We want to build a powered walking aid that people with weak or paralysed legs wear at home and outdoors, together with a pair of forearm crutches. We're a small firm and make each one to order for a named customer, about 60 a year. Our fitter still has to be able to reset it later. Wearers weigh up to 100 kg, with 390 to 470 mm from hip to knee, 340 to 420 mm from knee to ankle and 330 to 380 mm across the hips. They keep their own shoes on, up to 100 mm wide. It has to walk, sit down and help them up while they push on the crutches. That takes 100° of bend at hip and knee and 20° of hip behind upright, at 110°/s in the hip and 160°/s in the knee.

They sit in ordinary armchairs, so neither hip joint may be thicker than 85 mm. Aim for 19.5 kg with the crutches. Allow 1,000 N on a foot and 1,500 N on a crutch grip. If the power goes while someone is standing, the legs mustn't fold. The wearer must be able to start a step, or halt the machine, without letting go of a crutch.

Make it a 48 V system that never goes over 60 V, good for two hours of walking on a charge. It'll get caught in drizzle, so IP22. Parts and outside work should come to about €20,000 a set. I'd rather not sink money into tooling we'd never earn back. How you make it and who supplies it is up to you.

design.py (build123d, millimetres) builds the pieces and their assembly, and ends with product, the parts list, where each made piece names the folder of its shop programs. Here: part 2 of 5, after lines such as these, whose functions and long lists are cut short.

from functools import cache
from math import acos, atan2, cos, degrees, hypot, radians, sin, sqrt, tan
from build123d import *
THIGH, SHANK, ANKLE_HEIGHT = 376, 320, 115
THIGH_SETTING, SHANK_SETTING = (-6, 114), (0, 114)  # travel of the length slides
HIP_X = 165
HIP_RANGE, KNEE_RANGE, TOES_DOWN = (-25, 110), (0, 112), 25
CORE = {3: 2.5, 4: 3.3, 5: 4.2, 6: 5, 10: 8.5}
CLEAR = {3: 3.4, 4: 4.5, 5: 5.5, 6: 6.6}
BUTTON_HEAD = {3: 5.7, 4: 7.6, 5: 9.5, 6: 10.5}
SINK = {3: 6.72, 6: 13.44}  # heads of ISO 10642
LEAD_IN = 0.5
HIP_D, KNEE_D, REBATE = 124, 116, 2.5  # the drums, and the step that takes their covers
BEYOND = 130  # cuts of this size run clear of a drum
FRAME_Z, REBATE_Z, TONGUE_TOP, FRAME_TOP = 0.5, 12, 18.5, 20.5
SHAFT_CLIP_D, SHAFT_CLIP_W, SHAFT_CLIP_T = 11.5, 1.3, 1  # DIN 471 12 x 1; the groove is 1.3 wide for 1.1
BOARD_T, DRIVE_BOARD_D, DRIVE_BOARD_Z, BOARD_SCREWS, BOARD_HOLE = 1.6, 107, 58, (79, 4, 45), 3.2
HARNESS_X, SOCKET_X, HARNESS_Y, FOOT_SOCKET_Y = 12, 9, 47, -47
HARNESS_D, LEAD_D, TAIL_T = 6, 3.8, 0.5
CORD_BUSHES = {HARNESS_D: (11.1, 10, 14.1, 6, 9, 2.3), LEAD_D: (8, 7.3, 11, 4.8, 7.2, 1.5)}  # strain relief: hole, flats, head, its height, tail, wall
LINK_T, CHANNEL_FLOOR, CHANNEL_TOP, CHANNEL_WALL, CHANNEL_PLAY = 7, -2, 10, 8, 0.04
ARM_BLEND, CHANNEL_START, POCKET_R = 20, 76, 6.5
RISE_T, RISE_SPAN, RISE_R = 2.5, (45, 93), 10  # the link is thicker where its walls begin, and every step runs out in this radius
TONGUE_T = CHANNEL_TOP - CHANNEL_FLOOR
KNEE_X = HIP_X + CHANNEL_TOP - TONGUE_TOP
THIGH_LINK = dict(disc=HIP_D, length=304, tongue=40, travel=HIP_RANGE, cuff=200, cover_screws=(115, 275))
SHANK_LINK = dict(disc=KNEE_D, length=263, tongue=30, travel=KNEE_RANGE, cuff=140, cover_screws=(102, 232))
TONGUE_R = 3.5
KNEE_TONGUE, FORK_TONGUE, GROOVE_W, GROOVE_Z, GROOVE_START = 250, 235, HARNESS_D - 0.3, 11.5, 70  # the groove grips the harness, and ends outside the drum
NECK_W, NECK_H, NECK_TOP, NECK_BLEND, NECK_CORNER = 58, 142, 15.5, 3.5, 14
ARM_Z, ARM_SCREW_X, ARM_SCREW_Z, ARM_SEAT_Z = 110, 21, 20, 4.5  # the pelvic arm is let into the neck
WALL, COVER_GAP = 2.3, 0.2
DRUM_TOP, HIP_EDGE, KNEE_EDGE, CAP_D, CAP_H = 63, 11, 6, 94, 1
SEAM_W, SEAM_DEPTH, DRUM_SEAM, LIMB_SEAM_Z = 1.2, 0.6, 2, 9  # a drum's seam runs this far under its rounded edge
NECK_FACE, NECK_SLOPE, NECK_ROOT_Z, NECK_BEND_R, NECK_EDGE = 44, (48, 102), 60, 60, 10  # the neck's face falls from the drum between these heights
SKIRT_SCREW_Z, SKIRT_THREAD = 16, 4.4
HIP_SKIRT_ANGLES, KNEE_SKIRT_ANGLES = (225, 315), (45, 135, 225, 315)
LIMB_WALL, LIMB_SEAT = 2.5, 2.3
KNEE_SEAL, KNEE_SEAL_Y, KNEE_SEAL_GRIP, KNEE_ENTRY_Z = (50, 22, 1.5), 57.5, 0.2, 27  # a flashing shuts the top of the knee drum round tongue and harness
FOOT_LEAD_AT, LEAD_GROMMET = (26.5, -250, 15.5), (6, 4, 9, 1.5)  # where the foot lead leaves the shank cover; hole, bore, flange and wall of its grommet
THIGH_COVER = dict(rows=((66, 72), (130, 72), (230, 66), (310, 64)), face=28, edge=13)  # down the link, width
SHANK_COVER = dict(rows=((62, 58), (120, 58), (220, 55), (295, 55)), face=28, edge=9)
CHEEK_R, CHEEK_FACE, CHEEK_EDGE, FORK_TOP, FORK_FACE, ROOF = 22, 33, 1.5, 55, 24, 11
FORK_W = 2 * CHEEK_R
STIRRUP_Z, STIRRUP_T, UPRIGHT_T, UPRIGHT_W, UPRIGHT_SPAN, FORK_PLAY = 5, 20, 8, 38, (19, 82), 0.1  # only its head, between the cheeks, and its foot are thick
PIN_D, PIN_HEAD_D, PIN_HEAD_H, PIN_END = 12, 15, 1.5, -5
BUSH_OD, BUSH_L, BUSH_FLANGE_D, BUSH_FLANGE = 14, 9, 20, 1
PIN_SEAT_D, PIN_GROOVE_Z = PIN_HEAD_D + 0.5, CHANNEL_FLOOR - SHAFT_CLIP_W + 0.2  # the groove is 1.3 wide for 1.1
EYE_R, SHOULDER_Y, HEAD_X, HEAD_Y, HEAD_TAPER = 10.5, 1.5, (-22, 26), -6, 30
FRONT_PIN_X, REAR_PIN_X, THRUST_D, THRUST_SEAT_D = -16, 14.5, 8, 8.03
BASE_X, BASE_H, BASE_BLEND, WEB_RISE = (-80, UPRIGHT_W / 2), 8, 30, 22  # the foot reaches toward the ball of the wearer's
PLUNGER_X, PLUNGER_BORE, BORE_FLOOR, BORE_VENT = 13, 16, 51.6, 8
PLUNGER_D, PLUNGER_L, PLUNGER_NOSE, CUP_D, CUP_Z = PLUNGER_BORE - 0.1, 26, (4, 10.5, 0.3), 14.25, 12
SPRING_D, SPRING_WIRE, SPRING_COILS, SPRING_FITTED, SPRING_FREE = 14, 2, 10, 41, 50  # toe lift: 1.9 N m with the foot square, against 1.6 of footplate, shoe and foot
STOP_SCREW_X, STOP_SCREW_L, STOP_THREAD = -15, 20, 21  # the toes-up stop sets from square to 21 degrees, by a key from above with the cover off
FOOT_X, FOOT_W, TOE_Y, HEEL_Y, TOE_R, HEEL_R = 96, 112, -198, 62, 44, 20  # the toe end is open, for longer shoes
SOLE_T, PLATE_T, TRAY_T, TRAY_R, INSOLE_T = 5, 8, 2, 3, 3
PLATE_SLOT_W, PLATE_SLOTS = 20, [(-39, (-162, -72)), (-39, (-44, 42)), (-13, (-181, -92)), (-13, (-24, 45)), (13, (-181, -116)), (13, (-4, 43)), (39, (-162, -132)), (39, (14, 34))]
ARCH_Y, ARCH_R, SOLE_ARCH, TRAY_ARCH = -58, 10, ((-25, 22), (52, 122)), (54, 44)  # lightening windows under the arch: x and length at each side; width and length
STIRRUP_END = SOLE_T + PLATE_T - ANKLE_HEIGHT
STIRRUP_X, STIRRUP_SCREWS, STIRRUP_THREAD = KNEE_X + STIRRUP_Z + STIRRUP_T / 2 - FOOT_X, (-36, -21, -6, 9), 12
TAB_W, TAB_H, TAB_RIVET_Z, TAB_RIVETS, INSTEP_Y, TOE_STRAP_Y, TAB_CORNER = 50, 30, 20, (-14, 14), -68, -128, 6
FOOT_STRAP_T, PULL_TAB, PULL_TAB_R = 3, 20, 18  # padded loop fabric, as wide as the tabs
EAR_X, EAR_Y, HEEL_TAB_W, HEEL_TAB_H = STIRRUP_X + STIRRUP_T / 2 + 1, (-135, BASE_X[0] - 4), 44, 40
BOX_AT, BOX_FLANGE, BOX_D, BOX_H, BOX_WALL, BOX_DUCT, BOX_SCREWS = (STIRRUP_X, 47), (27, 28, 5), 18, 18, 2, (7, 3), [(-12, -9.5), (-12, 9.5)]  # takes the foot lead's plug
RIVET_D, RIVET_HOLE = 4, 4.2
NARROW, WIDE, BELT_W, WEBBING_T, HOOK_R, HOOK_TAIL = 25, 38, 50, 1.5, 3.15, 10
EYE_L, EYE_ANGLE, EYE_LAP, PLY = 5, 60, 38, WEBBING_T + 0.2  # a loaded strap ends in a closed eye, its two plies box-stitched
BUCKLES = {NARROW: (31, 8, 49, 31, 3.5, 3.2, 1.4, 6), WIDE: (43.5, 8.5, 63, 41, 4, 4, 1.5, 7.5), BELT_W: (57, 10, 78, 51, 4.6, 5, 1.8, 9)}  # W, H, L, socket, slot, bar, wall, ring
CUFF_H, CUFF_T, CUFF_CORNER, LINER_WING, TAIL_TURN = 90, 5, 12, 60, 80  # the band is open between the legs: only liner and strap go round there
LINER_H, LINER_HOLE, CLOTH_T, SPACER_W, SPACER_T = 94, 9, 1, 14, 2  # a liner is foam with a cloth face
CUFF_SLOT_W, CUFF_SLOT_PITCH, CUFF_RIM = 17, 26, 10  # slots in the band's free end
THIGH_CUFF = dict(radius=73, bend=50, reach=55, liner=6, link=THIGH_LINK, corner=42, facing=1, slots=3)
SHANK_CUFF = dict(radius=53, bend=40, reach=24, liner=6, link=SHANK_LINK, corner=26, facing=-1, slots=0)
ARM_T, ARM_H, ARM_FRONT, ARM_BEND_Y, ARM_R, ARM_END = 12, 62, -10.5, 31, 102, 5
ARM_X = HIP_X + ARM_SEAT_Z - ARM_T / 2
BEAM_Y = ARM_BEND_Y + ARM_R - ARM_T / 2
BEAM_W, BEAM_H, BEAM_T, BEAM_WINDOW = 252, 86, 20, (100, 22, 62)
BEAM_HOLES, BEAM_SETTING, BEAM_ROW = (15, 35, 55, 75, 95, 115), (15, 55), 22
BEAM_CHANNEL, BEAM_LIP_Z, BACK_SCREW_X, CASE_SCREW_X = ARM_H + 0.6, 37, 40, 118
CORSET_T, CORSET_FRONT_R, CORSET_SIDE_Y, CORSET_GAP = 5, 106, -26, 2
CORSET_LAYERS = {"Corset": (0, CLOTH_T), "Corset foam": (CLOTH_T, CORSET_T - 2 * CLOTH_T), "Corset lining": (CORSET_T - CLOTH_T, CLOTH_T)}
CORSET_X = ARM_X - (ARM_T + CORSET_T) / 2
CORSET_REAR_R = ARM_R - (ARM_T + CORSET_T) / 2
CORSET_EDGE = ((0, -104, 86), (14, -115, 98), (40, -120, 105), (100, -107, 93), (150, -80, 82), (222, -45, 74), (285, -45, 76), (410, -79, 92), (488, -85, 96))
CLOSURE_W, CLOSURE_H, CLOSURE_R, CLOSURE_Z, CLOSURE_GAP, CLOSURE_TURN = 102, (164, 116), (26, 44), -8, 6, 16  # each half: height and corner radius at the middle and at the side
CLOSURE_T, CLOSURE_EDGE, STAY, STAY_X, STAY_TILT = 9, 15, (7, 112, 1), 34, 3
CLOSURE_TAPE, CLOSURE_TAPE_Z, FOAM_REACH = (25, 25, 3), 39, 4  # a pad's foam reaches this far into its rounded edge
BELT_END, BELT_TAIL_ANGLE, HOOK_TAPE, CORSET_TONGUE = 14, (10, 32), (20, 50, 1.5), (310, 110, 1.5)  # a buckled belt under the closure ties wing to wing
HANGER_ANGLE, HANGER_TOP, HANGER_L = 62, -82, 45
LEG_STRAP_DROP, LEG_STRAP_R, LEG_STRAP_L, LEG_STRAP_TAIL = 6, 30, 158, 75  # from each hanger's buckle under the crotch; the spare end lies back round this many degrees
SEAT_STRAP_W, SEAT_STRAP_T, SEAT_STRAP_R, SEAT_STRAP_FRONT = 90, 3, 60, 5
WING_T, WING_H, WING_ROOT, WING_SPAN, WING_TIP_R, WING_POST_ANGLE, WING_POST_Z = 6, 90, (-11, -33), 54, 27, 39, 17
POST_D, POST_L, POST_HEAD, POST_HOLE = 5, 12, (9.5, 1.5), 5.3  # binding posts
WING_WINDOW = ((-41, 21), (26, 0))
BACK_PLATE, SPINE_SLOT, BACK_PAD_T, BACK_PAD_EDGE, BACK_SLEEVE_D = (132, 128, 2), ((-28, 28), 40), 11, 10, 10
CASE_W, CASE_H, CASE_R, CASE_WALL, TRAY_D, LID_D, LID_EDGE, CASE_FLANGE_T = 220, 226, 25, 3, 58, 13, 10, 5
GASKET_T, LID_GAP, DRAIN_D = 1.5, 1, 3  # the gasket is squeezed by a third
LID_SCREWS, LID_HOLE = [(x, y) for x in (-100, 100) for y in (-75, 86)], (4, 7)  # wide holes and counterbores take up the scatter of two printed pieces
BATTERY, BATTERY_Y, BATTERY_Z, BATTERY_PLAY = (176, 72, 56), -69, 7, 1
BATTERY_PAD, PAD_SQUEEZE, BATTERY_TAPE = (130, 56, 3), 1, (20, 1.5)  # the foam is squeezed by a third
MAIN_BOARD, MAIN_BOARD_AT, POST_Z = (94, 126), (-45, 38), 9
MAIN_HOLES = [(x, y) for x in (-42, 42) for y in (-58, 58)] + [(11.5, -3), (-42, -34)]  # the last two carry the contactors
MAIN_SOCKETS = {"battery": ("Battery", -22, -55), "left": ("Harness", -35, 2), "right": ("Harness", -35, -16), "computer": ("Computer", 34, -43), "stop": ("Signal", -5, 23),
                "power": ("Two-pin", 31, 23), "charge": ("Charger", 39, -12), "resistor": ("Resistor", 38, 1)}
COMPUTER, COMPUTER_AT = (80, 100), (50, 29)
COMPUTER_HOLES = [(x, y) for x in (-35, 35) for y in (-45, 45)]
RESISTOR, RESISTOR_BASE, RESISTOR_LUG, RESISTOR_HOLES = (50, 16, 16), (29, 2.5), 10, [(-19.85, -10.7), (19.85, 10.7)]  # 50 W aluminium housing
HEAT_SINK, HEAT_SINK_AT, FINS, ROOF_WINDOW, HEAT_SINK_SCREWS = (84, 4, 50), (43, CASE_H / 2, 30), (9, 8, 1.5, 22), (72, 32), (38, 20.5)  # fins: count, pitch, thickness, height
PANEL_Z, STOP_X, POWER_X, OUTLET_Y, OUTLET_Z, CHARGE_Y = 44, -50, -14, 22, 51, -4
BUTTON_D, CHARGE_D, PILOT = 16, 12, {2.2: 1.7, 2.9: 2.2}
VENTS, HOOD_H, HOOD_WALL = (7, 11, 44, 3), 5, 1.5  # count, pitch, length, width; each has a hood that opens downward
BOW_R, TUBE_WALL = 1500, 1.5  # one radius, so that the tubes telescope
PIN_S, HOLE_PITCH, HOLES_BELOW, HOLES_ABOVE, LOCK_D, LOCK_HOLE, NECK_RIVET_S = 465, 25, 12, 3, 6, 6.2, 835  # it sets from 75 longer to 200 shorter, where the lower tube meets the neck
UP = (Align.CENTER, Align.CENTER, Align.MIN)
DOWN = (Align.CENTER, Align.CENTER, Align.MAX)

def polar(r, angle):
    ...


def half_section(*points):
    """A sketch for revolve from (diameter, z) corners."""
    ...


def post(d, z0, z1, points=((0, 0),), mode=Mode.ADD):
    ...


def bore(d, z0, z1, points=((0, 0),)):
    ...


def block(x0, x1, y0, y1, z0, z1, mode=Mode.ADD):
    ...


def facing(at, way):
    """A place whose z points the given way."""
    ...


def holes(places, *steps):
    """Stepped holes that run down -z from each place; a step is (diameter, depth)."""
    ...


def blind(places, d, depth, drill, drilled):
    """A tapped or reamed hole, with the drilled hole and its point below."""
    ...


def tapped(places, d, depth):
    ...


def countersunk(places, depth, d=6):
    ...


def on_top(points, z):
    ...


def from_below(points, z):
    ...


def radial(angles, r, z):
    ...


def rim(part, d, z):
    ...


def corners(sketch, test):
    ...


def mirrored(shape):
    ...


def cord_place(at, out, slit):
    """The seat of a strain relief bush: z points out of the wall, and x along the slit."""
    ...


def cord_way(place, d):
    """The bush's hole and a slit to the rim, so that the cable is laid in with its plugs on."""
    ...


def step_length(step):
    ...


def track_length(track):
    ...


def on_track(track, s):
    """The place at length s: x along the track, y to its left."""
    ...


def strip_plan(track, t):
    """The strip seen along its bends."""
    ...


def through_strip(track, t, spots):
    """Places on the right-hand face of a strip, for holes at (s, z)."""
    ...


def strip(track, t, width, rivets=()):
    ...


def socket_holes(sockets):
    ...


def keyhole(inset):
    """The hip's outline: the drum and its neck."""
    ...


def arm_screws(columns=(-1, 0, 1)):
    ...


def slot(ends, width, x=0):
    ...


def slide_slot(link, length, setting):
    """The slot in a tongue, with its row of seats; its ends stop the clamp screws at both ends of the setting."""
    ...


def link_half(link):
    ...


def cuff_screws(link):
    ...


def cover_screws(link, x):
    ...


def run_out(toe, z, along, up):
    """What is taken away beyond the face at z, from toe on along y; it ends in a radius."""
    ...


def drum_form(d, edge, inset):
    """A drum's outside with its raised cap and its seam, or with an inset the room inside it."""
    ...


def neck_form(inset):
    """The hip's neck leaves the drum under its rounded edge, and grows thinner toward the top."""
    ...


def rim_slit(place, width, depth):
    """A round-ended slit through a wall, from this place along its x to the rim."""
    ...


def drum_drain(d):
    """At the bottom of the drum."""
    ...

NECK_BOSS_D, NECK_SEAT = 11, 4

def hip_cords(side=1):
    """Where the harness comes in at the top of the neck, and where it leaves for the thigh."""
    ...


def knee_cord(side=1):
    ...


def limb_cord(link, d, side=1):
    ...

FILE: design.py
@cache
def make_left_hip_cover():
    with BuildPart() as cover:
        add([drum_form(HIP_D, HIP_EDGE, 0), neck_form(0)])
        add([drum_form(HIP_D, HIP_EDGE, WALL), neck_form(WALL)], mode=Mode.SUBTRACT)
        extrude(keyhole(WALL), amount=NECK_TOP + COVER_GAP, mode=Mode.SUBTRACT)
        post(NECK_BOSS_D, NECK_TOP, NECK_FACE - 1, [(0, ARM_Z)])
        holes([Pos(0, ARM_Z, NECK_FACE + 1)], (6.6, NECK_FACE + 1 - NECK_TOP - NECK_SEAT), (CLEAR[3], NECK_FACE))
        holes(radial(HIP_SKIRT_ANGLES, HIP_D / 2, SKIRT_SCREW_Z), (CLEAR[3], 2 * WALL))
        for place in hip_cords():
            cord_way(place, HARNESS_D)
        drum_drain(HIP_D)
    return cover.part


def make_right_hip_cover():
    return mirrored(make_left_hip_cover())


@cache
def make_left_knee_cover():
    half, (width, height, _) = THIGH_LINK["tongue"] / 2, KNEE_SEAL
    root = sqrt((KNEE_D / 2 - REBATE + TONGUE_R) ** 2 - (half + TONGUE_R) ** 2)
    with BuildPart() as cover:
        block(-width / 2, width / 2, 0, KNEE_SEAL_Y, REBATE_Z, REBATE_Z + height)  # flat seat of the seal
        add(drum_form(KNEE_D, KNEE_EDGE, 0))
        add(drum_form(KNEE_D, KNEE_EDGE, WALL), mode=Mode.SUBTRACT)
        block(-width / 2, width / 2, KNEE_SEAL_Y, BEYOND, REBATE_Z, REBATE_Z + height, Mode.SUBTRACT)
        for room, reach in ((COVER_GAP, BEYOND), (TONGUE_R, root)):
            block(-half - room, half + room, 0, reach, 0, TONGUE_TOP + COVER_GAP, Mode.SUBTRACT)
        rim_slit(cord_place((-HARNESS_X, KNEE_SEAL_Y, KNEE_ENTRY_Z + 1), (0, 1, 0), (0, 0, -1)), HARNESS_D + 1, 2 * WALL)
        holes(radial(KNEE_SKIRT_ANGLES, KNEE_D / 2, SKIRT_SCREW_Z), (CLEAR[3], 2 * WALL))
        cord_way(knee_cord(), LEAD_D)
        drum_drain(KNEE_D)
    return cover.part


def make_right_knee_cover():
    return mirrored(make_left_knee_cover())


def make_knee_seal():
    """It grips the tongue on three sides, and is slit so that the harness is laid in. y is the drive's z."""
    width, height, t = KNEE_SEAL
    with BuildPart() as seal:
        with BuildSketch():
            with Locations((0, REBATE_Z)):
                RectangleRounded(width, height, 1, align=(Align.CENTER, Align.MIN))
            Rectangle(THIGH_LINK["tongue"] - 2 * KNEE_SEAL_GRIP, 2 * (TONGUE_TOP - KNEE_SEAL_GRIP), mode=Mode.SUBTRACT)
            with Locations((-HARNESS_X, KNEE_ENTRY_Z)):
                Circle(GROOVE_W / 2, mode=Mode.SUBTRACT)
                Rectangle(KNEE_SEAL_GRIP, height, align=(Align.CENTER, Align.MAX), mode=Mode.SUBTRACT)
        extrude(amount=t)
    return seal.part


def limb_form(cover, inset):
    rows = cover["rows"]
    with BuildPart() as form:
        for k, (y, width) in enumerate(rows):
            with BuildSketch(Plane.XZ.offset(y + inset * ((k == 0) - (k == len(rows) - 1)))) as section:
                with Locations((0, inset - LINK_T)):
                    Rectangle(width - 2 * inset, cover["face"] + LINK_T - 2 * inset, align=(Align.CENTER, Align.MIN))
                fillet(corners(section, lambda v: v.Y > 0), cover["edge"] - inset)
                fillet(corners(section, lambda v: v.Y < 0), 5 - inset)
        loft()
        ends = form.faces().sort_by(Axis.Y)
        fillet(ends[0].edges() + ends[-1].edges(), 4 - inset)
    return form.part


def limb_cover(cover, link, mouth, mouth_top, cable_d):
    """A shell over a link; mouth is the opening at its lower end."""
    half, end, entry = link_half(link), cover["rows"][-1][0], limb_cord(link, cable_d)
    _, _, head, _, _, wall = CORD_BUSHES[cable_d]
    with BuildPart() as shell:
        add(limb_form(cover, 0))
        with BuildPart(mode=Mode.SUBTRACT):  # a seam runs along each side
            block(-BEYOND, BEYOND, -THIGH, 0, LIMB_SEAM_Z - SEAM_W / 2, LIMB_SEAM_Z + SEAM_W / 2)
            add(limb_form(cover, SEAM_DEPTH), mode=Mode.SUBTRACT)
        with BuildPart(mode=Mode.SUBTRACT):
            add(limb_form(cover, LIMB_WALL))
            holes([entry * Pos(0, 0, 10)], (head + 4, 10 + wall))  # leaves a boss for the bush
        for place in cover_screws(link, half):
            width = min(w for y, w in cover["rows"] if y <= -place.position.Y + 80)
            with Locations(place):
                Cylinder(5, width / 2 - half - 1, align=UP)
        holes(cover_screws(link, half + LIMB_SEAT + 10), (6.4, 10), (CLEAR[3], 11 + LIMB_SEAT))
        block(-half - COVER_GAP, half + COVER_GAP, -end - 1, 0, -LINK_T - 1, -2.5, Mode.SUBTRACT)
        with BuildPart(mode=Mode.SUBTRACT):
            block(-half - 3 * COVER_GAP, half + 3 * COVER_GAP, -link["disc"] / 2 - RISE_R, 0, -LINK_T, CHANNEL_TOP)
            add(run_out(link["disc"] / 2 - 2 * COVER_GAP, 2 * COVER_GAP, 1, 1), mode=Mode.SUBTRACT)
        with BuildSketch(Plane.XZ.offset(end + 1)):
            with Locations((0, mouth_top)):
                RectangleRounded(mouth, 2 * cover["face"], 1, align=(Align.CENTER, Align.MAX))
        extrude(amount=-6, mode=Mode.SUBTRACT)
        cord_way(entry, cable_d)
    return shell.part


@cache
def make_left_thigh_cover():
    way_out = cord_place((-HARNESS_X, -THIGH_COVER["rows"][-1][0], KNEE_ENTRY_Z + KNEE_X - HIP_X), (0, -1, 0), (0, 0, -1))
    with BuildPart() as cover:
        add(limb_cover(THIGH_COVER, THIGH_LINK, THIGH_LINK["tongue"] + 1, CHANNEL_TOP + 0.5, HARNESS_D))
        rim_slit(way_out, HARNESS_D + 2, 2 * LIMB_WALL)
    return cover.part


def make_right_thigh_cover():
    return mirrored(make_left_thigh_cover())


def foot_cord(side=1):
    return cord_place((side * FOOT_LEAD_AT[0], *FOOT_LEAD_AT[1:]), (side, 0, 0), (0, 0, -1))


@cache
def make_left_shank_cover():
    (hole, _, flange, wall), way_out = LEAD_GROMMET, foot_cord()
    with BuildPart() as cover:
        add(limb_cover(SHANK_COVER, SHANK_LINK, FORK_W + 1, FORK_FACE + 0.5, LEAD_D))
        holes([way_out * Pos(0, 0, LIMB_WALL), way_out * Pos(0, 0, -wall)], (flange + 1, LIMB_WALL))
        holes([way_out], (hole, wall))
        rim_slit(way_out, LEAD_D + 0.4, 2 * LIMB_WALL)
    return cover.part


def make_right_shank_cover():
    return mirrored(make_left_shank_cover())


# ================================================================ ankle and foot
GAP = (STIRRUP_Z - BUSH_FLANGE - FORK_PLAY, STIRRUP_Z + STIRRUP_T + BUSH_FLANGE + FORK_PLAY)
PLUNGER_Z = STIRRUP_Z + STIRRUP_T / 2


def thrust_top(x, toes_up):
    """How high the top of the pin in this shoulder stands in the fork."""
    return THRUST_D / 2 - x * sin(radians(toes_up))


def upright(x, y):
    """A place in the stirrup's middle plane whose z points up the leg."""
    return Plane(origin=(x, y, PLUNGER_Z), x_dir=(1, 0, 0), z_dir=(0, 1, 0)).location


def fork_bores(side=1):
    """From the fork's roof upward: the stop screw's, and the spring's."""
    return [[upright(side * x, ROOF) * Rot(180, 0, 0)] for x in (STOP_SCREW_X, PLUNGER_X)]


@cache
def make_ankle_fork():
    """The left leg's."""
    stop, spring = fork_bores()
    with BuildPart() as fork:
        post(2 * CHEEK_R, CHANNEL_FLOOR, CHEEK_FACE)
        chamfer(rim(fork, 2 * CHEEK_R, CHEEK_FACE), CHEEK_EDGE)
        block(-CHEEK_R, CHEEK_R, 0, FORK_TOP, CHANNEL_FLOOR, FORK_FACE)
        with BuildSketch(Plane.XY.offset(CHANNEL_FLOOR)) as tongue:
            Rectangle(SHANK_LINK["tongue"], FORK_TONGUE, align=(Align.CENTER, Align.MIN))
            fillet(corners(tongue, lambda v: v.Y > 10), POCKET_R)
        extrude(amount=TONGUE_T)
        fillet([e for e in fork.edges().filter_by(Axis.Z) if abs(e.center().Y - FORK_TOP) < 0.01 and abs(abs(e.center().X) - SHANK_LINK["tongue"] / 2) < 0.01], TONGUE_R)
        block(-FORK_W, FORK_W, -FORK_W, ROOF, *GAP, Mode.SUBTRACT)
        holes([Pos(0, 0, CHEEK_FACE)], (PIN_SEAT_D, PIN_HEAD_H), (PIN_D, CHEEK_FACE - CHANNEL_FLOOR))
        holes(stop, (10, STOP_THREAD), (CORE[10], FORK_TOP - ROOF))
        blind(spring, PLUNGER_BORE, BORE_FLOOR - ROOF, PLUNGER_BORE, BORE_FLOOR - ROOF)
        holes(spring, (BORE_VENT, FORK_TOP - ROOF))
        extrude(Pos(0, 0, CHANNEL_FLOOR) * slide_slot(SHANK_LINK, SHANK, SHANK_SETTING), amount=TONGUE_T, mode=Mode.SUBTRACT)
    return fork.part


def make_right_ankle_fork():
    return mirrored(make_ankle_fork())


def stirrup_base(xs):
    return [facing((x, STIRRUP_END, PLUNGER_Z), (0, -1, 0)) for x in xs]


THRUST_PINS = [(FRONT_PIN_X, 0), (REAR_PIN_X, 0)]


def stirrup_plan():
    """The bevel on the rear shoulder is the toes-down stop."""
    (front, back), (toe, heel), half, neck = HEAD_X, BASE_X, UPRIGHT_W / 2, HEAD_Y - HEAD_TAPER
    low = (ROOF - back * sin(radians(TOES_DOWN))) / cos(radians(TOES_DOWN))
    bevel, root = back - (SHOULDER_Y - low) / tan(radians(TOES_DOWN)), STIRRUP_END + BASE_H + WEB_RISE
    with BuildSketch() as plan:
        Polygon((heel, STIRRUP_END), (half, neck), (back, HEAD_Y), (back, low), (bevel, SHOULDER_Y), (front, SHOULDER_Y), (front, HEAD_Y), (-half, neck), (-half, root),
                (toe, STIRRUP_END + BASE_H), (toe, STIRRUP_END), align=None)
        fillet(corners(plan, lambda v: root - 1 < v.Y < HEAD_Y + 1), BASE_BLEND)
        Circle(EYE_R)
        fillet(corners(plan, lambda v: abs(v.X) < EYE_R and abs(v.Y - SHOULDER_Y) < 0.01), TONGUE_R)
    return plan.sketch


def make_stirrup():
    """Turned over, it is the right foot's."""
    top, (upper, lower) = STIRRUP_Z + STIRRUP_T, UPRIGHT_SPAN
    with BuildPart() as stirrup:
        extrude(Pos(0, 0, STIRRUP_Z) * stirrup_plan(), amount=STIRRUP_T)
        with BuildSketch(Plane.YZ):
            with Locations(*[(-(upper + lower) / 2, PLUNGER_Z + side * (UPRIGHT_T / 2 + 2 * RISE_R)) for side in (-1, 1)]):
                RectangleRounded(lower - upper + 2 * RISE_R, 4 * RISE_R, RISE_R)
        extrude(amount=BEYOND, both=True, mode=Mode.SUBTRACT)
        bore(BUSH_OD, STIRRUP_Z, top)
        bore(THRUST_SEAT_D, STIRRUP_Z, top, THRUST_PINS)
        tapped(stirrup_base(STIRRUP_SCREWS), 6, STIRRUP_THREAD)
    return stirrup.part


def make_ankle_pin():
    shank, neck, groove = PIN_D - 0.03, CHEEK_FACE - PIN_HEAD_H, PIN_GROOVE_Z
    with BuildPart() as pin:
        revolve(half_section((0, PIN_END), (shank, PIN_END), (shank, groove), (SHAFT_CLIP_D, groove), (SHAFT_CLIP_D, groove + SHAFT_CLIP_W), (shank, groove + SHAFT_CLIP_W),
                             (shank, neck), (PIN_HEAD_D, neck), (PIN_HEAD_D, CHEEK_FACE), (0, CHEEK_FACE)), Axis.Z)
        chamfer(rim(pin, shank, PIN_END) + rim(pin, PIN_HEAD_D, CHEEK_FACE), LEAD_IN)
    return pin.part


def make_ankle_spring():
    with BuildPart() as spring:
        post(SPRING_D, 0, SPRING_FITTED)
        bore(SPRING_D - 2 * SPRING_WIRE, 0, SPRING_FITTED)
    return spring.part


def make_ankle_plunger():
    """A hardened and greased cup that the spring stands in."""
    nose, shoulder, edge = PLUNGER_NOSE
    with BuildPart() as plunger:
        revolve(half_section((0, 0), (nose, 0), (nose, shoulder), (PLUNGER_D, shoulder), (PLUNGER_D, PLUNGER_L), (CUP_D, PLUNGER_L), (CUP_D, CUP_Z), (0, CUP_Z)), Axis.Z)
        chamfer(rim(plunger, nose, 0), edge)
        chamfer(rim(plunger, PLUNGER_D, shoulder) + rim(plunger, PLUNGER_D, PLUNGER_L), LEAD_IN)
        fillet(rim(plunger, nose, shoulder), 1)
    return plunger.part


def foot_plan():
    """From above; the toes point to -y."""
    with BuildSketch() as plan:
        with Locations((0, (TOE_Y + HEEL_Y) / 2)):
            Rectangle(FOOT_W, HEEL_Y - TOE_Y)
        fillet(corners(plan, lambda v: v.Y < 0), TOE_R)
        fillet(corners(plan, lambda v: v.Y > 0), HEEL_R)
    return plan.sketch


def eared(t, screw_hole):
    """The left foot's outline with the ear that the stirrup stands on; turned over, it is the right's."""
    with BuildPart() as piece:
        with BuildSketch() as plan:
            add(foot_plan())
            Polygon((FOOT_W / 2, EAR_Y[0]), (EAR_X, EAR_Y[1]), (EAR_X, HEEL_Y), (0, HEEL_Y), align=None)
            fillet(corners(plan, lambda v: v.X > FOOT_W / 2 + 1 or abs(v.Y - EAR_Y[0]) < 0.01), 8)
        extrude(amount=t)
        bore(screw_hole, 0, t, [(STIRRUP_X, y) for y in STIRRUP_SCREWS])
    return piece.part


def make_footplate():
    with BuildPart() as plate:
        add(eared(PLATE_T, CLEAR[6]))
        for x, ends in PLATE_SLOTS:
            extrude(slot(ends, PLATE_SLOT_W, x), amount=PLATE_T, mode=Mode.SUBTRACT)
        bore(3, 0, PLATE_T, shifted(BOX_SCREWS, BOX_AT))
    return plate.part


def make_sole():
    with BuildPart() as sole:
        add(eared(SOLE_T, BUTTON_HEAD[6] + 1.5))
        with BuildSketch() as window:
            Polygon(*[(x, ARCH_Y - k * length / 2) for k in (1, -1) for x, length in SOLE_ARCH[::k]], align=None)
            fillet(window.vertices(), ARCH_R)
        extrude(amount=SOLE_T, mode=Mode.SUBTRACT)
    return sole.part


def make_sensor_box():
    """The sensors' tails come in by the duct and are soldered to the socket."""
    length, width, t = BOX_FLANGE
    with BuildPart() as box:
        with BuildSketch() as plan:
            with Locations((BOX_D / 2 + 0.5, 0)):
                Rectangle(length, width, align=(Align.MAX, Align.CENTER))
            fillet(corners(plan, lambda v: v.X < 0), 3)
            fillet(corners(plan, lambda v: v.X > 0), BOX_D / 2)
        extrude(amount=t)
        post(BOX_D, t, BOX_H)
        fillet(rim(box, BOX_D, BOX_H), 1)
        holes(from_below([(0, 0)], 0), (BOX_D - 2 * BOX_WALL, BOX_H - BOX_WALL), (10.3, BOX_H))
        block(-length, 0, -BOX_DUCT[0] / 2, BOX_DUCT[0] / 2, 0, BOX_DUCT[1], Mode.SUBTRACT)
        bore(CLEAR[3], 0, t, BOX_SCREWS)
    return box.part


def foot_tabs():
    """Each upturned tab: the middle of its root, the way it points, width, height, and where its rivets stand across it."""
    return [*[((side * FOOT_W / 2, y), 90 - 90 * side, TAB_W, TAB_H, TAB_RIVETS) for side in (-1, 1) for y in (INSTEP_Y, TOE_STRAP_Y)], ((0, HEEL_Y), 90, HEEL_TAB_W, HEEL_TAB_H, ())]


def foot_tab(width, height, rivets):
    outer = TRAY_R + TRAY_T
    with BuildPart() as tab:
        extrude(Rot(90, 0, 0) * strip_plan(((0, TRAY_T / 2), 0, [(TRAY_R + TRAY_T / 2, 90), height - outer]), TRAY_T), amount=width / 2, both=True)
        fillet(tab.edges().filter_by(Axis.X).group_by(Axis.Z)[-1], TAB_CORNER)
        for y in rivets:
            holes([facing((outer, y, TAB_RIVET_Z), (1, 0, 0))], (RIVET_HOLE, TRAY_T))
    return tab.part


def make_foot_tray():
    with BuildPart() as tray:
        extrude(foot_plan(), amount=TRAY_T)
        with BuildSketch(), Locations((0, ARCH_Y)):
            RectangleRounded(*TRAY_ARCH, ARCH_R)
        extrude(amount=TRAY_T, mode=Mode.SUBTRACT)
        for root, way, *tab in foot_tabs():
            add(Pos(*root) * Rot(0, 0, way) * foot_tab(*tab))
    return tray.part


def make_insole():
    with BuildPart() as insole:
        extrude(foot_plan(), amount=INSOLE_T)
    return insole.part


# ================================================================ webbing and cuffs
def hook_x(size):
    """How far from a buckle's middle the webbing turns round its bar."""
    length, bar = BUCKLES[size][2], BUCKLES[size][5]
    return length / 2 - bar + 0.5


HOOK = [(HOOK_R, -180), HOOK_TAIL]
STRAP_X, STRAP_FOOT = FOOT_W / 2 + TRAY_R + TRAY_T + FOOT_STRAP_T / 2, 10
STRAP_RIVET = TAB_RIVET_Z - STRAP_FOOT


def eye(length):
    """Round a buckle's bar, and this far back, down on the strap itself."""
    r = (2 * HOOK_R - PLY) / (2 - 2 * cos(radians(EYE_ANGLE)))
    return [HOOK[0], EYE_L, (r, -EYE_ANGLE), (r, EYE_ANGLE), length - EYE_L - 2 * r * sin(radians(EYE_ANGLE))]


def buckle_on(track, size):
    """The buckle's place at the hooked end of a strap."""
    _, height, length, socket, *_ = BUCKLES[size]
    last = max(k for k, step in enumerate(track[2]) if step == HOOK[0])
    hook = on_track(track, sum(map(step_length, track[2][:last])))
    return hook * Pos(hook_x(size) + socket - length / 2, height / 2 - HOOK_R) * Rot(90, 0, 0)


CROWN = HOOK_TAPE[0] + 2
ARCHES = {"Instep": (INSTEP_Y, 16, 42, 45), "Toe": (TOE_STRAP_Y, 15, 20, 55)}  # place along the foot, straight rise, radius and angle of the first bend
STRAP_RIVETS = [(STRAP_RIVET, z) for z in TAB_RIVETS]
HANGER_TRACK = ((0, 0), 0, [HANGER_L, *eye(EYE_LAP)])


def arch_track(name, upper):
    """From a tab over the shoe. The pad ends under the strap, which hooks on to it at the crown and ends in a pull tab."""
    _, rise, r, angle = ARCHES[name]
    lift, last = FOOT_STRAP_T + HOOK_TAPE[2], 90 - angle
    top = (STRAP_X - CROWN / 2 - r * (1 - cos(radians(angle)))) / cos(radians(angle))
    return (STRAP_X, STRAP_FOOT), 90, [rise + lift * upper, (r, angle), (top, last), CROWN, (top, last - 10), *[PULL_TAB] * upper]


def foot_pad(name):
    return strip(arch_track(name, False), FOOT_STRAP_T, TAB_W, STRAP_RIVETS)


def foot_strap(name):
    with BuildPart() as strap:
        add(strip(arch_track(name, True), FOOT_STRAP_T, TAB_W, STRAP_RIVETS))
        short = strap.edges().filter_by(GeomType.LINE).filter_by(lambda e: abs(e.length - FOOT_STRAP_T) < 0.01)
        fillet(short.group_by(Axis.X)[0], PULL_TAB_R)
    return strap.part


def make_instep_pad():
    return foot_pad("Instep")


def make_toe_pad():
    return foot_pad("Toe")


def make_instep_strap():
    return foot_strap("Instep")


def make_toe_strap():
    return foot_strap("Toe")


def make_hanger():
    return strip(HANGER_TRACK, WEBBING_T, NARROW)


def cuff_flat(cuff):
    return link_half(cuff["link"]) + 2


def cuff_track(cuff, out):
    """Flat on the link, then a quarter round the limb and on across it, this far outside the band's inner face; x points to the link."""
    flat = cuff_flat(cuff)
    return (cuff["radius"] + out, -flat), 90, [2 * flat, (cuff["bend"] + out, 90), cuff["reach"]]


def cuff_opening(cuff):
    """From the band's end to the strap between the legs."""
    return 2 * cuff["radius"] - cuff["bend"] - cuff["reach"]


def liner_layer(cuff, cloth):
    """Track and thickness of the foam, or of its cloth face; the soft wing curls on past the band's end."""
    t = CLOTH_T if cloth else cuff["liner"] - CLOTH_T
    depth = cuff["liner"] - t / 2 if cloth else t / 2
    start, heading, steps = cuff_track(cuff, -depth)
    return (start, heading, [*steps, (cuff_opening(cuff) - cuff["liner"] / 2 - depth, LINER_WING)]), t


def liner_spots(cuff):
    """The screws, along that track."""
    return [(cuff_flat(cuff) + y, z + cuff["link"]["cuff"]) for y, z in cuff_screws(cuff["link"])]


def cuff_strap_track(cuff):
    """From the spare end at the buckle's plug, right round band and limb to the socket."""
    (outer, _), _, (flat, round_band, reach) = cuff_track(cuff, CUFF_T + WEBBING_T / 2)
    corner, turn = cuff["corner"], cuff_opening(cuff) + WEBBING_T / 2
    lead, tail = (outer + cuff["radius"] + WEBBING_T / 2) / 2 - corner - hook_x(WIDE), corner + 2 * HOOK_R
    steps = [(tail, -TAIL_TURN), lead, HOOK[0], lead, (corner, 90), corner + flat / 2, round_band, reach, (turn, 90), corner + flat / 2 + round_band[0] - turn, (corner, 90), lead, *HOOK]
    x, y = polar(tail, TAIL_TURN - 90)
    return (outer - corner + x, y - corner), 180 + TAIL_TURN, steps


def cuff_bolts(cuff):
    return [facing((cuff["radius"], y, z + cuff["link"]["cuff"]), (-1, 0, 0)) for y, z in cuff_screws(cuff["link"])]

def cuff_slots(cuff):
    """x runs along the band, from its free end."""
    with BuildSketch() as slots:
        with Locations((-(cuff["reach"] + CUFF_RIM) / 2, 0)):
            with GridLocations(0, CUFF_SLOT_PITCH, 1, cuff["slots"]):
                SlotOverall(cuff["reach"] - CUFF_RIM - 1, CUFF_SLOT_W)
    return slots.sketch


def cuff_band(cuff):
    track = cuff_track(cuff, CUFF_T / 2)
    with BuildPart() as band:
        extrude(strip_plan(track, CUFF_T), amount=CUFF_H / 2, both=True)
        short = band.edges().filter_by(GeomType.LINE).filter_by(lambda e: abs(e.length - CUFF_T) < 0.01)
        fillet(short.group_by(Axis.Y)[0] + short.group_by(Axis.X)[0], CUFF_CORNER)
        holes(cuff_bolts(cuff), (CLEAR[4], CUFF_T))
        if cuff["slots"]:
            extrude(on_track(track, track_length(track)) * Rot(90, 0, 0) * cuff_slots(cuff), amount=CUFF_T, both=True, mode=Mode.SUBTRACT)
    return band.part


def cuff_liner(cuff, cloth):
    track, t = liner_layer(cuff, cloth)
    with BuildPart() as liner:
        extrude(strip_plan(track, t), amount=LINER_H / 2, both=True)
        if not cloth:
            holes(through_strip(track, t, liner_spots(cuff)), (LINER_HOLE, t))
    return liner.part


def cuff_spacer(cuff):
    """Two of these stand between link and band, and the strap passes between them."""
    with BuildPart() as spacer:
        with BuildSketch():
            RectangleRounded(2 * cuff_flat(cuff), SPACER_W, 3)
        extrude(amount=SPACER_T)
        bore(CLEAR[4], 0, SPACER_T, [(x, 0) for x, _ in cuff_screws(cuff["link"])[::2]])
    return spacer.part


def make_thigh_cuff():
    return cuff_band(THIGH_CUFF)


def make_shank_cuff():
    return cuff_band(SHANK_CUFF)


def make_thigh_foam():
    return cuff_liner(THIGH_CUFF, False)


def make_thigh_liner():
    return cuff_liner(THIGH_CUFF, True)


def make_shank_foam():
    return cuff_liner(SHANK_CUFF, False)


def make_shank_liner():
    return cuff_liner(SHANK_CUFF, True)


def make_thigh_spacer():
    return cuff_spacer(THIGH_CUFF)


def make_shank_spacer():
    return cuff_spacer(SHANK_CUFF)


def make_thigh_strap():
    return strip(cuff_strap_track(THIGH_CUFF), WEBBING_T, WIDE)


def make_shank_strap():
    return strip(cuff_strap_track(SHANK_CUFF), WEBBING_T, WIDE)


# ================================================================ pelvis; z = 0 is the middle of the pelvic arms
ARM_TRACK = ((ARM_X, ARM_FRONT), 90, [ARM_BEND_Y - ARM_FRONT, (ARM_R, 90), ARM_X - ARM_R - ARM_END])
ARM_CORNER, ARM_WINDOW, ARM_WINDOW_X = 6, (38, 22), 33  # the window lies between the four screws in the beam


def arm_sinks():
    return [facing((ARM_X - ARM_T / 2, y, z - ARM_Z), (-1, 0, 0)) for y, z in arm_screws((0, 1))]


def beam_places(columns, y):
    return [facing((x, y, z), (0, 1, 0)) for x in columns for z in (-BEAM_ROW, BEAM_ROW)]


def make_pelvic_arm():
    with BuildPart() as arm:
        extrude(strip_plan(ARM_TRACK, ARM_T), amount=ARM_H / 2, both=True)
        fillet([e for e in arm.edges().filter_by(GeomType.LINE) if abs(e.length - ARM_T) < 0.01 and (e.center().Y < ARM_FRONT + 1 or e.center().X < ARM_END + 1)], ARM_CORNER)
        countersunk(arm_sinks(), ARM_T)
        holes(beam_places(BEAM_SETTING, BEAM_Y + ARM_T), (6, ARM_T))
        with BuildSketch(Plane.XZ.offset(-BEAM_Y)), Locations((ARM_WINDOW_X, 0)):
            SlotOverall(*ARM_WINDOW)
        extrude(amount=-ARM_T, mode=Mode.SUBTRACT)
    return arm.part


def both_ways(xs, y):
    return [(side * x, up * y) for x in xs for side in (-1, 1) for up in (-1, 1)]


def beam_windows():
    with BuildSketch() as windows:
        with Locations((-BEAM_WINDOW[2], 0), (BEAM_WINDOW[2], 0)):
            SlotOverall(*BEAM_WINDOW[:2])
    return windows.sketch


def make_rear_beam():
    """z = 0 is its front face."""
    with BuildPart() as beam:
        with BuildSketch():
            RectangleRounded(BEAM_W, BEAM_H, 6)
        extrude(amount=BEAM_T)
        extrude(beam_windows(), amount=BEAM_T, mode=Mode.SUBTRACT)
        Box(BEAM_W, BEAM_CHANNEL, ARM_T, align=UP, mode=Mode.SUBTRACT)
        countersunk(on_top(both_ways(BEAM_HOLES, BEAM_ROW), BEAM_T), BEAM_T - ARM_T)
        bore(5, 0, BEAM_T, both_ways((BACK_SCREW_X, CASE_SCREW_X), BEAM_LIP_Z))
    return beam.part


CORSET_HOLES = (POST_HOLE, BACK_SLEEVE_D + 0.5)
CORSET_FLAT = CORSET_X - CORSET_FRONT_R
CORSET_Y = CORSET_SIDE_Y - CORSET_FRONT_R
CORSET_HALF = [CORSET_FLAT - CORSET_GAP / 2, (CORSET_FRONT_R, 90), ARM_BEND_Y - CORSET_SIDE_Y, (CORSET_REAR_R, 90)]
CORSET_TRACK = ((CORSET_GAP / 2, CORSET_Y), 0, [*CORSET_HALF, 2 * (CORSET_X - CORSET_REAR_R), *CORSET_HALF[::-1]])
CORSET_L = track_length(CORSET_TRACK)


def round_corset(angle):
    """The length along the corset at this angle forward of its left side."""
    return CORSET_HALF[0] + CORSET_FRONT_R * radians(90 - angle)


@cache
def corset_edges(count=121):
    """(s, lower edge, upper edge) all round, closer together at the rounded ends."""
    rows = [*CORSET_EDGE[:-1], (CORSET_L / 2, *CORSET_EDGE[-1][1:]), *[(CORSET_L - s, *z) for s, *z in CORSET_EDGE[-2::-1]]]
    curves = [Edge.make_spline([(row[0], row[k]) for row in rows], parameters=[row[0] for row in rows]).geom_adaptor() for k in (1, 2)]
    return [(s := CORSET_L * (k / (count - 1) - sin(radians(360 * k / (count - 1))) / 8), *[curve.Value(s).Y() for curve in curves]) for k in range(count)]


def corset_holes():
    """A pair of holes for the wing at each hip width, so that the girth grows with the frame; and those for the back plate's screws."""
    row = [round_corset(WING_POST_ANGLE) - (x - BEAM_SETTING[1]) for x in BEAM_HOLES if x >= BEAM_SETTING[1]]
    return [(s, z) for at in row for s in (at, CORSET_L - at) for z in (-WING_POST_Z, WING_POST_Z)], [(CORSET_L / 2 + x, z) for x, z in both_ways([BACK_SCREW_X], BEAM_LIP_Z)]


def corset_track(layer):
    depth, t = CORSET_LAYERS[layer]
    out, ((x, y), heading, steps) = (CORSET_T - t) / 2 - depth, CORSET_TRACK
    return (x, y - out), heading, [(step[0] + out, step[1]) if isinstance(step, tuple) else step for step in steps]


@cache
def corset_outline():
    """A wall between the lower and the upper edge, thicker than the corset."""
    edges, sections = corset_edges(), []
    for k, (s, low, high) in enumerate(edges):
        place = on_track(CORSET_TRACK, s) * Pos(0.2 * ((k == len(edges) - 1) - (k == 0)), 0)
        sections.append(Wire.make_polygon([(place * Pos(0, y * CORSET_T, z)).position for y, z in ((-1, low), (1, low), (1, high), (-1, high))]))
    return Solid.make_loft(sections)


def corset_layer(layer):
    with BuildPart() as corset:
        extrude(strip_plan(corset_track(layer), CORSET_LAYERS[layer][1]), amount=BEYOND, both=True)
        add(corset_outline(), mode=Mode.INTERSECT)
        for spots, d in zip(corset_holes(), CORSET_HOLES):
            holes(through_strip(CORSET_TRACK, CORSET_T + 1, spots), (d, CORSET_T + 1))
    return corset.part


def make_corset():
    return corset_layer("Corset")


def make_corset_foam():
    return corset_layer("Corset foam")


def make_corset_lining():
    return corset_layer("Corset lining")


def from_right(r, angle, steps):
    """A track that starts this many degrees round the corset's right front curve, at this radius, and heads for the middle."""
    return (-CORSET_FLAT - r * sin(radians(angle)), CORSET_SIDE_Y - r * cos(radians(angle))), -angle, steps


CORSET_FACE_R = CORSET_FRONT_R + CORSET_T / 2
BELT_R = CORSET_FACE_R + WEBBING_T / 2
BELT_HOLES = [(BELT_END + x - BEAM_SETTING[1], z) for x in BEAM_HOLES if x >= BEAM_SETTING[1] for z in (-WING_POST_Z, WING_POST_Z)]
BELT_ANGLE = 90 - WING_POST_ANGLE + degrees(BELT_HOLES[-1][0] / BELT_R)
BELT_BEND, BUCKLE_LIFT = 2.25, 0.4  # the webbing's bends round the bars, and the buckle's height over its middle line


def slot_x(k):
    """From the buckle's middle to its first or second slot."""
    _, _, length, _, gap, bar, *_ = BUCKLES[BELT_W]
    return length / 2 - k * (bar + gap) + gap / 2


def round_bar(up, down, height, tail):
    """Under a bar, up behind it, over it, down before it, and back along the belt itself."""
    r = BELT_BEND
    steps = [CORSET_FLAT - up - r, (r, -90), height - 2 * r, (r, -90), down - up - 2 * r, (r, -90), height - PLY - 2 * r, (r, 90), CORSET_FLAT - down - r, (BELT_R + PLY, -tail)]
    return from_right(BELT_R, BELT_ANGLE, [(BELT_R, BELT_ANGLE), *steps])


# The fixed half goes round the socket's bar and is box-stitched to itself.
BELT_TRACK = round_bar(slot_x(1), BUCKLES[BELT_W][2] / 2 + WEBBING_T / 2, 8.9, BELT_TAIL_ANGLE[0])
# The adjusting half is reeved: up through the plug's inner slot, over the middle bar, down through the outer slot, and out under the outer bar, which jams it.
REEVED_TRACK = round_bar(slot_x(2) + WEBBING_T, slot_x(1) - WEBBING_T, 10.2, BELT_TAIL_ANGLE[1])


def belt_half(track):
    """It hangs on the wing's posts, by a pair of hot-cut holes for each hip width."""
    with BuildPart() as belt:
        add(strip(track, WEBBING_T, BELT_W))
        holes(through_strip(track, WEBBING_T + 0.2, BELT_HOLES), (POST_HOLE, WEBBING_T + 0.2))
    return belt.part


def make_waist_belt():
    return belt_half(BELT_TRACK)


def make_adjusting_belt():
    return belt_half(REEVED_TRACK)


def tongue_track():
    length, _, t = CORSET_TONGUE
    r = CORSET_FRONT_R - (CORSET_T + t) / 2 - HOOK_TAPE[2]
    angle = degrees((length / 2 - CORSET_FLAT) / r)
    return from_right(r, angle, [(r, angle), 2 * CORSET_FLAT, (r, angle)])


def make_corset_tongue():
    """Loop fabric behind the buckle."""
    return strip(tongue_track(), CORSET_TONGUE[2], CORSET_TONGUE[1])


def cushion(plan, height, r):
    """The form of a pad: flat below, and rounded all along its upper edge."""
    with BuildPart() as form:
        extrude(Pos(0, 0, height) * plan, amount=2 * r, dir=(0, 0, -1))
        fillet(form.faces().sort_by(Axis.Z)[-1].edges(), r)
        split(bisect_by=Plane.XY)
    return form.part


CLOSURE_SEAT_R = CORSET_FACE_R + CLOSURE_TAPE[2]
CLOSURE_TAPE_X = (CORSET_FLAT + CLOSURE_SEAT_R * sin(radians(CLOSURE_TURN)) - CLOSURE_GAP / 2) / cos(radians(CLOSURE_TURN))


def closure_plan(inset):
    """One half; x runs from the middle of the waist toward the side."""
    (middle, side), (near, far) = CLOSURE_H, CLOSURE_R
    with BuildSketch() as plan:
        Polygon((0, -middle / 2), (CLOSURE_W, -side / 2), (CLOSURE_W, side / 2), (0, middle / 2), align=None)
        fillet(corners(plan, lambda v: v.X < 1), near)
        fillet(corners(plan, lambda v: v.X > CLOSURE_W - 1), far)
        if inset:
            offset(amount=-inset)
    return plan.sketch


def closure_form(inset):
    return cushion(closure_plan(inset), CLOSURE_T - inset, CLOSURE_EDGE - inset)


def make_corset_closure():
    """The cloth over one padded half; turned over, it is the other."""
    with BuildPart() as cloth:
        add(closure_form(0))
        add(closure_form(CLOTH_T), mode=Mode.SUBTRACT)
    return cloth.part


def make_closure_foam():
    with BuildPart() as foam:
        extrude(closure_plan(CLOSURE_EDGE - FOAM_REACH), amount=CLOSURE_T - CLOTH_T, dir=(0, 0, 1))
    return foam.part


def make_closure_backing():
    with BuildPart() as backing:
        extrude(closure_plan(0), amount=WEBBING_T, dir=(0, 0, 1))
    return backing.part


LEG_STRAP_TOP = HANGER_L + 2 * hook_x(NARROW)
CROTCH_Z = HANGER_TOP - LEG_STRAP_TOP - LEG_STRAP_DROP - LEG_STRAP_R


def leg_strap_track():
    """In the hanger's frame: from the spare end, round the buckle's bar, and back between the legs."""
    tail = LEG_STRAP_R + 2 * HOOK_R
    start, = shifted([polar(tail, LEG_STRAP_TAIL - 90)], (LEG_STRAP_TOP + LEG_STRAP_DROP, LEG_STRAP_R))
    return start, 180 + LEG_STRAP_TAIL, [(tail, -LEG_STRAP_TAIL), LEG_STRAP_DROP, HOOK[0], LEG_STRAP_DROP, (LEG_STRAP_R, 90), LEG_STRAP_L]


def make_leg_strap():
    return strip(leg_strap_track(), WEBBING_T, NARROW)


def seat_strap_track():
    """Seen from the side: from under both leg straps up to the corset's back, below the beam."""
    low = CROTCH_Z - (WEBBING_T + SEAT_STRAP_T) / 2
    return (SEAT_STRAP_FRONT, low), 0, [BEAM_Y + SEAT_STRAP_T / 2 - SEAT_STRAP_R - SEAT_STRAP_FRONT, (SEAT_STRAP_R, 90), -BEAM_H / 2 - 1 - low - SEAT_STRAP_R]


def make_seat_strap():
    return strip(seat_strap_track(), SEAT_STRAP_T, SEAT_STRAP_W)


def make_corset_stay():
    with BuildPart() as stay:
        with BuildSketch():
            SlotOverall(STAY[1], STAY[0], rotation=90)
        extrude(amount=STAY[2])
    return stay.part


def wing_posts(out):
    return [Pos(CORSET_FLAT, CORSET_SIDE_Y) * place for z in (-WING_POST_Z, WING_POST_Z) for place in radial([-WING_POST_ANGLE], CORSET_FACE_R + out, z)]


def wing_screws():
    return [facing((ARM_X - ARM_T / 2 + WEBBING_T, y, z - ARM_Z), (-1, 0, 0)) for y, z in arm_screws([-1])]


def make_waist_wing():
    r, inner = CORSET_FACE_R + WEBBING_T + WING_T / 2, ARM_X - ARM_T / 2 + WEBBING_T
    reach = r * sin(radians(WING_SPAN / 2))
    view = Plane(origin=(CORSET_FLAT, CORSET_SIDE_Y, 0), x_dir=(*polar(1, -90 - WING_SPAN / 2), 0), z_dir=(*polar(1, -WING_SPAN / 2), 0))
    (root, high), apex = WING_WINDOW
    with BuildPart() as wing:
        extrude(strip_plan(((CORSET_FLAT + r, WING_ROOT[0]), -90, [WING_ROOT[0] - CORSET_SIDE_Y, (r, -WING_SPAN - 10)]), WING_T), amount=WING_H, both=True)
        block(inner, HIP_X + FRAME_Z, WING_ROOT[1], WING_ROOT[0], -WING_H, WING_H)
        block(inner, ARM_X + ARM_T / 2, WING_ROOT[1], WING_ROOT[0], -ARM_H / 2, ARM_H / 2)
        with BuildSketch(view):
            with BuildLine():
                tip = polar(WING_TIP_R, 72)
                Polyline((reach - WING_TIP_R + tip[0], tip[1]), (-reach + 8, WING_H / 2), (-2 * reach, WING_H / 2), (-2 * reach, -WING_H / 2), (-reach + 8, -WING_H / 2), (reach - WING_TIP_R + tip[0], -tip[1]))
                ThreePointArc((reach - WING_TIP_R + tip[0], tip[1]), (reach, 0), (reach - WING_TIP_R + tip[0], -tip[1]))
            make_face()
            with BuildSketch(mode=Mode.SUBTRACT) as window:
                Polygon((root, -high), apex, (root, high), align=None)
                fillet(window.vertices(), 4)
        extrude(amount=2 * r, both=True, mode=Mode.INTERSECT)
        countersunk(wing_screws(), ARM_T)
        holes([place * Pos(0, 0, 2) for place in wing_screws()], (SINK[6] + 0.6, 2))
        holes(wing_posts(WEBBING_T + WING_T + 1), (POST_HOLE, WING_T + 2))
    return wing.part


def back_plan(inset):
    with BuildSketch() as plan:
        RectangleRounded(BACK_PLATE[0] - 2 * inset, BACK_PLATE[1] - 2 * inset, 15 - inset)
    return plan.sketch


def back_piece(t, hole, inset=0):
    with BuildPart() as piece:
        extrude(back_plan(inset), amount=t)
        bore(hole, 0, t, both_ways([BACK_SCREW_X], BEAM_LIP_Z))
    return piece.part


def make_back_plate():
    with BuildPart() as plate:
        add(back_piece(BACK_PLATE[2], CLEAR[5]))
        extrude(slot(*SPINE_SLOT), amount=BACK_PLATE[2], mode=Mode.SUBTRACT)
    return plate.part


def make_back_foam():
    return back_piece(BACK_PAD_T - CLOTH_T, 12, BACK_PAD_EDGE - FOAM_REACH)


def back_form(inset):
    return cushion(back_plan(inset), BACK_PAD_T - inset, BACK_PAD_EDGE - inset)


def make_back_pad():
    """The cloth over the foam."""
    with BuildPart() as cloth:
        add(back_form(0))
        add(back_form(CLOTH_T), mode=Mode.SUBTRACT)
    return cloth.part


# ================================================================ rear case; z points away from the wearer
def shifted(points, by):
    return [(x + by[0], y + by[1]) for x, y in points]


def case_plan(inset, z):
    with BuildSketch(Plane.XY.offset(z)) as plan:
        RectangleRounded(CASE_W - 2 * inset, CASE_H - 2 * inset, CASE_R - inset)
    return plan.sketch


def case_buttons():
    return [facing((x, CASE_H / 2, PANEL_Z), (0, 1, 0)) for x in (STOP_X, POWER_X)]


CHARGE_PLACE = facing((CASE_W / 2, CHARGE_Y, PANEL_Z), (1, 0, 0))


def case_cord(side):
    return cord_place((side * (CASE_W / 2 - CASE_WALL + CORD_BUSHES[HARNESS_D][-1]), OUTLET_Y, OUTLET_Z), (side, 0, 0), (0, 0, 1))


CASE_POSTS = shifted(MAIN_HOLES, MAIN_BOARD_AT) + shifted(COMPUTER_HOLES, COMPUTER_AT)
RESISTOR_PLACE = Rot(90, 0, 0)  # on the heat sink


def heat_sink_screws(y):
    return [facing((x, y, z), (0, 1, 0)) for x, z in both_ways(HEAT_SINK_SCREWS[:1], HEAT_SINK_SCREWS[1])]


def resistor_screws(z):
    return [RESISTOR_PLACE * place for place in on_top(RESISTOR_HOLES, z)]


def heat_sink_profile():
    (width, base, _), (count, pitch, t, height) = HEAT_SINK, FINS
    with BuildSketch() as profile:
        Rectangle(width, base, align=(Align.CENTER, Align.MIN))
        with GridLocations(pitch, 0, count, 1):
            Rectangle(t, base + height, align=(Align.CENTER, Align.MIN))
    return profile.sketch


def make_heat_sink():
    """Sawn from a stock profile. It is bedded in sealant, and the resistor in heat paste."""
    _, base, length = HEAT_SINK
    with BuildPart() as sink:
        extrude(heat_sink_profile(), amount=length / 2, both=True)
        holes(heat_sink_screws(base), (CLEAR[3], base))
        holes(resistor_screws(0), (3, base))
    return sink.part


def make_case_tray():
    (length, height, _), roof = BATTERY, [Pos(HEAT_SINK_AT) * place for place in heat_sink_screws(0)]
    with BuildPart() as tray:
        extrude(case_plan(0, 0), amount=TRAY_D)
        fillet(tray.faces().sort_by(Axis.Z)[0].edges(), CASE_WALL)
        with BuildSketch():  # flanges: the shut case comes off the beam, and bares the screws that set the hip width
            RectangleRounded(BEAM_W, BEAM_H, 6)
        extrude(amount=CASE_FLANGE_T)
        extrude(case_plan(CASE_WALL, CASE_WALL), amount=TRAY_D, mode=Mode.SUBTRACT)
        for x, y in LID_SCREWS:
            with BuildSketch(Plane.XY.offset(TRAY_D - 16)):
                with Locations((x + (2 if x > 0 else -2), y)):
                    SlotOverall(13, 9)
            extrude(amount=16)
        bore(4, TRAY_D - 10, TRAY_D, LID_SCREWS)
        post(7, CASE_WALL, POST_Z, CASE_POSTS)
        bore(PILOT[2.9], 1.5, POST_Z, CASE_POSTS)
        with Locations(*roof):
            Cylinder(4, 8, align=DOWN)
        holes(roof, (4, 6.5))
        with Locations(HEAT_SINK_AT):
            Box(ROOF_WINDOW[0], 2 * CASE_WALL, ROOF_WINDOW[1], mode=Mode.SUBTRACT)
        for x in (-length / 3, length / 3):  # cradle of the battery
            block(x - 1.5, x + 1.5, -CASE_H / 2 + 1, BATTERY_Y + height / 2 + 5, CASE_WALL, 35)
        block(-CASE_W / 2 + 1, CASE_W / 2 - 1, BATTERY_Y - 1.5 + 22, BATTERY_Y + 1.5 + 22, CASE_WALL, 35)
        with Locations((0, BATTERY_Y, BATTERY_Z)):
            Box(length + 2 * BATTERY_PLAY, height + 2 * BATTERY_PLAY, TRAY_D, align=UP, mode=Mode.SUBTRACT)
        bore(CLEAR[5], 0, CASE_FLANGE_T, both_ways([CASE_SCREW_X], BEAM_LIP_Z))
        holes(case_buttons(), (BUTTON_D + 0.3, CASE_WALL))
        holes([CHARGE_PLACE], (CHARGE_D + 0.3, CASE_WALL))
        holes([facing((0, -CASE_H / 2, PANEL_Z), (0, -1, 0))], (DRAIN_D, CASE_WALL))
        for side in (-1, 1):
            cord_way(case_cord(side), HARNESS_D)
    return tray.part


def make_case_gasket():
    with BuildPart() as gasket:
        extrude(case_plan(0, 0), amount=GASKET_T)
        extrude(case_plan(CASE_WALL, 0), amount=GASKET_T, mode=Mode.SUBTRACT)
    return gasket.part


def vent_hood():
    _, _, length, width = VENTS
    mouth, slope = -width / 2 - 1, 1.5
    with BuildPart() as hood:
        for height, span, mode in ((HOOD_H, length + 2 * HOOD_WALL, Mode.ADD), (HOOD_H - HOOD_WALL, length, Mode.SUBTRACT)):
            with BuildSketch(Plane.YZ):
                Polygon((mouth, 0), (mouth + slope * height, 0), (mouth, height), align=None)
            extrude(amount=span / 2, both=True, mode=mode)
    return hood.part


def make_case_lid():
    top, hood = TRAY_D + LID_D, vent_hood()
    count, pitch, length, width = VENTS
    with BuildPart() as lid:
        extrude(case_plan(0, TRAY_D + LID_GAP), amount=LID_D - LID_GAP)
        fillet(lid.faces().sort_by(Axis.Z)[-1].edges(), LID_EDGE)
        with BuildPart(mode=Mode.SUBTRACT) as room:
            extrude(case_plan(CASE_WALL, TRAY_D), amount=LID_D - CASE_WALL)
            fillet(room.faces().sort_by(Axis.Z)[-1].edges(), LID_EDGE - CASE_WALL)
        post(10.6, TRAY_D, top - 2, LID_SCREWS)
        holes(on_top(LID_SCREWS, top), (LID_HOLE[1], LID_D - 4), (LID_HOLE[0], LID_D))
        for x in (-BATTERY[0] / 3, 0, BATTERY[0] / 3):  # these ribs press on the battery's foam pad
            block(x - 1.5, x + 1.5, BATTERY_Y - 28, BATTERY_Y + 28, BATTERY_Z + BATTERY[2] + BATTERY_PAD[2] - PAD_SQUEEZE, top - 1)
        for x, y in (MAIN_BOARD_AT, COMPUTER_AT):  # air comes in over the main board and leaves over the computer
            with BuildSketch(Plane.XY.offset(top)):
                with Locations((x, y)):
                    with GridLocations(0, pitch, 1, count):
                        SlotOverall(length, width)
            extrude(amount=-CASE_WALL, mode=Mode.SUBTRACT)
            with Locations((x, y, top)):
                with GridLocations(0, pitch, 1, count):
                    add(hood)
    return lid.part


def make_main_board():
    with BuildPart() as board:
        with BuildSketch():
            RectangleRounded(*MAIN_BOARD, 4)
        extrude(amount=BOARD_T)
        bore(BOARD_HOLE, 0, BOARD_T, MAIN_HOLES)
        socket_holes(MAIN_SOCKETS.values())
    return board.part


# ================================================================ crutches; they bow forward, to -y
BOW_AXIS = Axis((0, BOW_R, 0), (-1, 0, 0))


def bow(s):
    return Pos(0, BOW_R) * Rot(-degrees(s / BOW_R), 0, 0) * Pos(0, -BOW_R)


def tube_section(size, grow=0, at=Location()):
    with BuildSketch(Plane(at)) as section:
        RectangleRounded(size[0] + 2 * grow, size[1] + 2 * grow, size[2] + grow)
    return section.sketch


def across(places, width):
    return [place * Pos(width / 2, 0) * Rot(0, 90, 0) for place in places]


def tube_holes(size, span, stations):
    return across([bow(s - span[0]) for s in stations], size[0])


LOCK_STATIONS = [PIN_S + k * HOLE_PITCH for k in range(-HOLES_BELOW, HOLES_ABOVE + 1)]
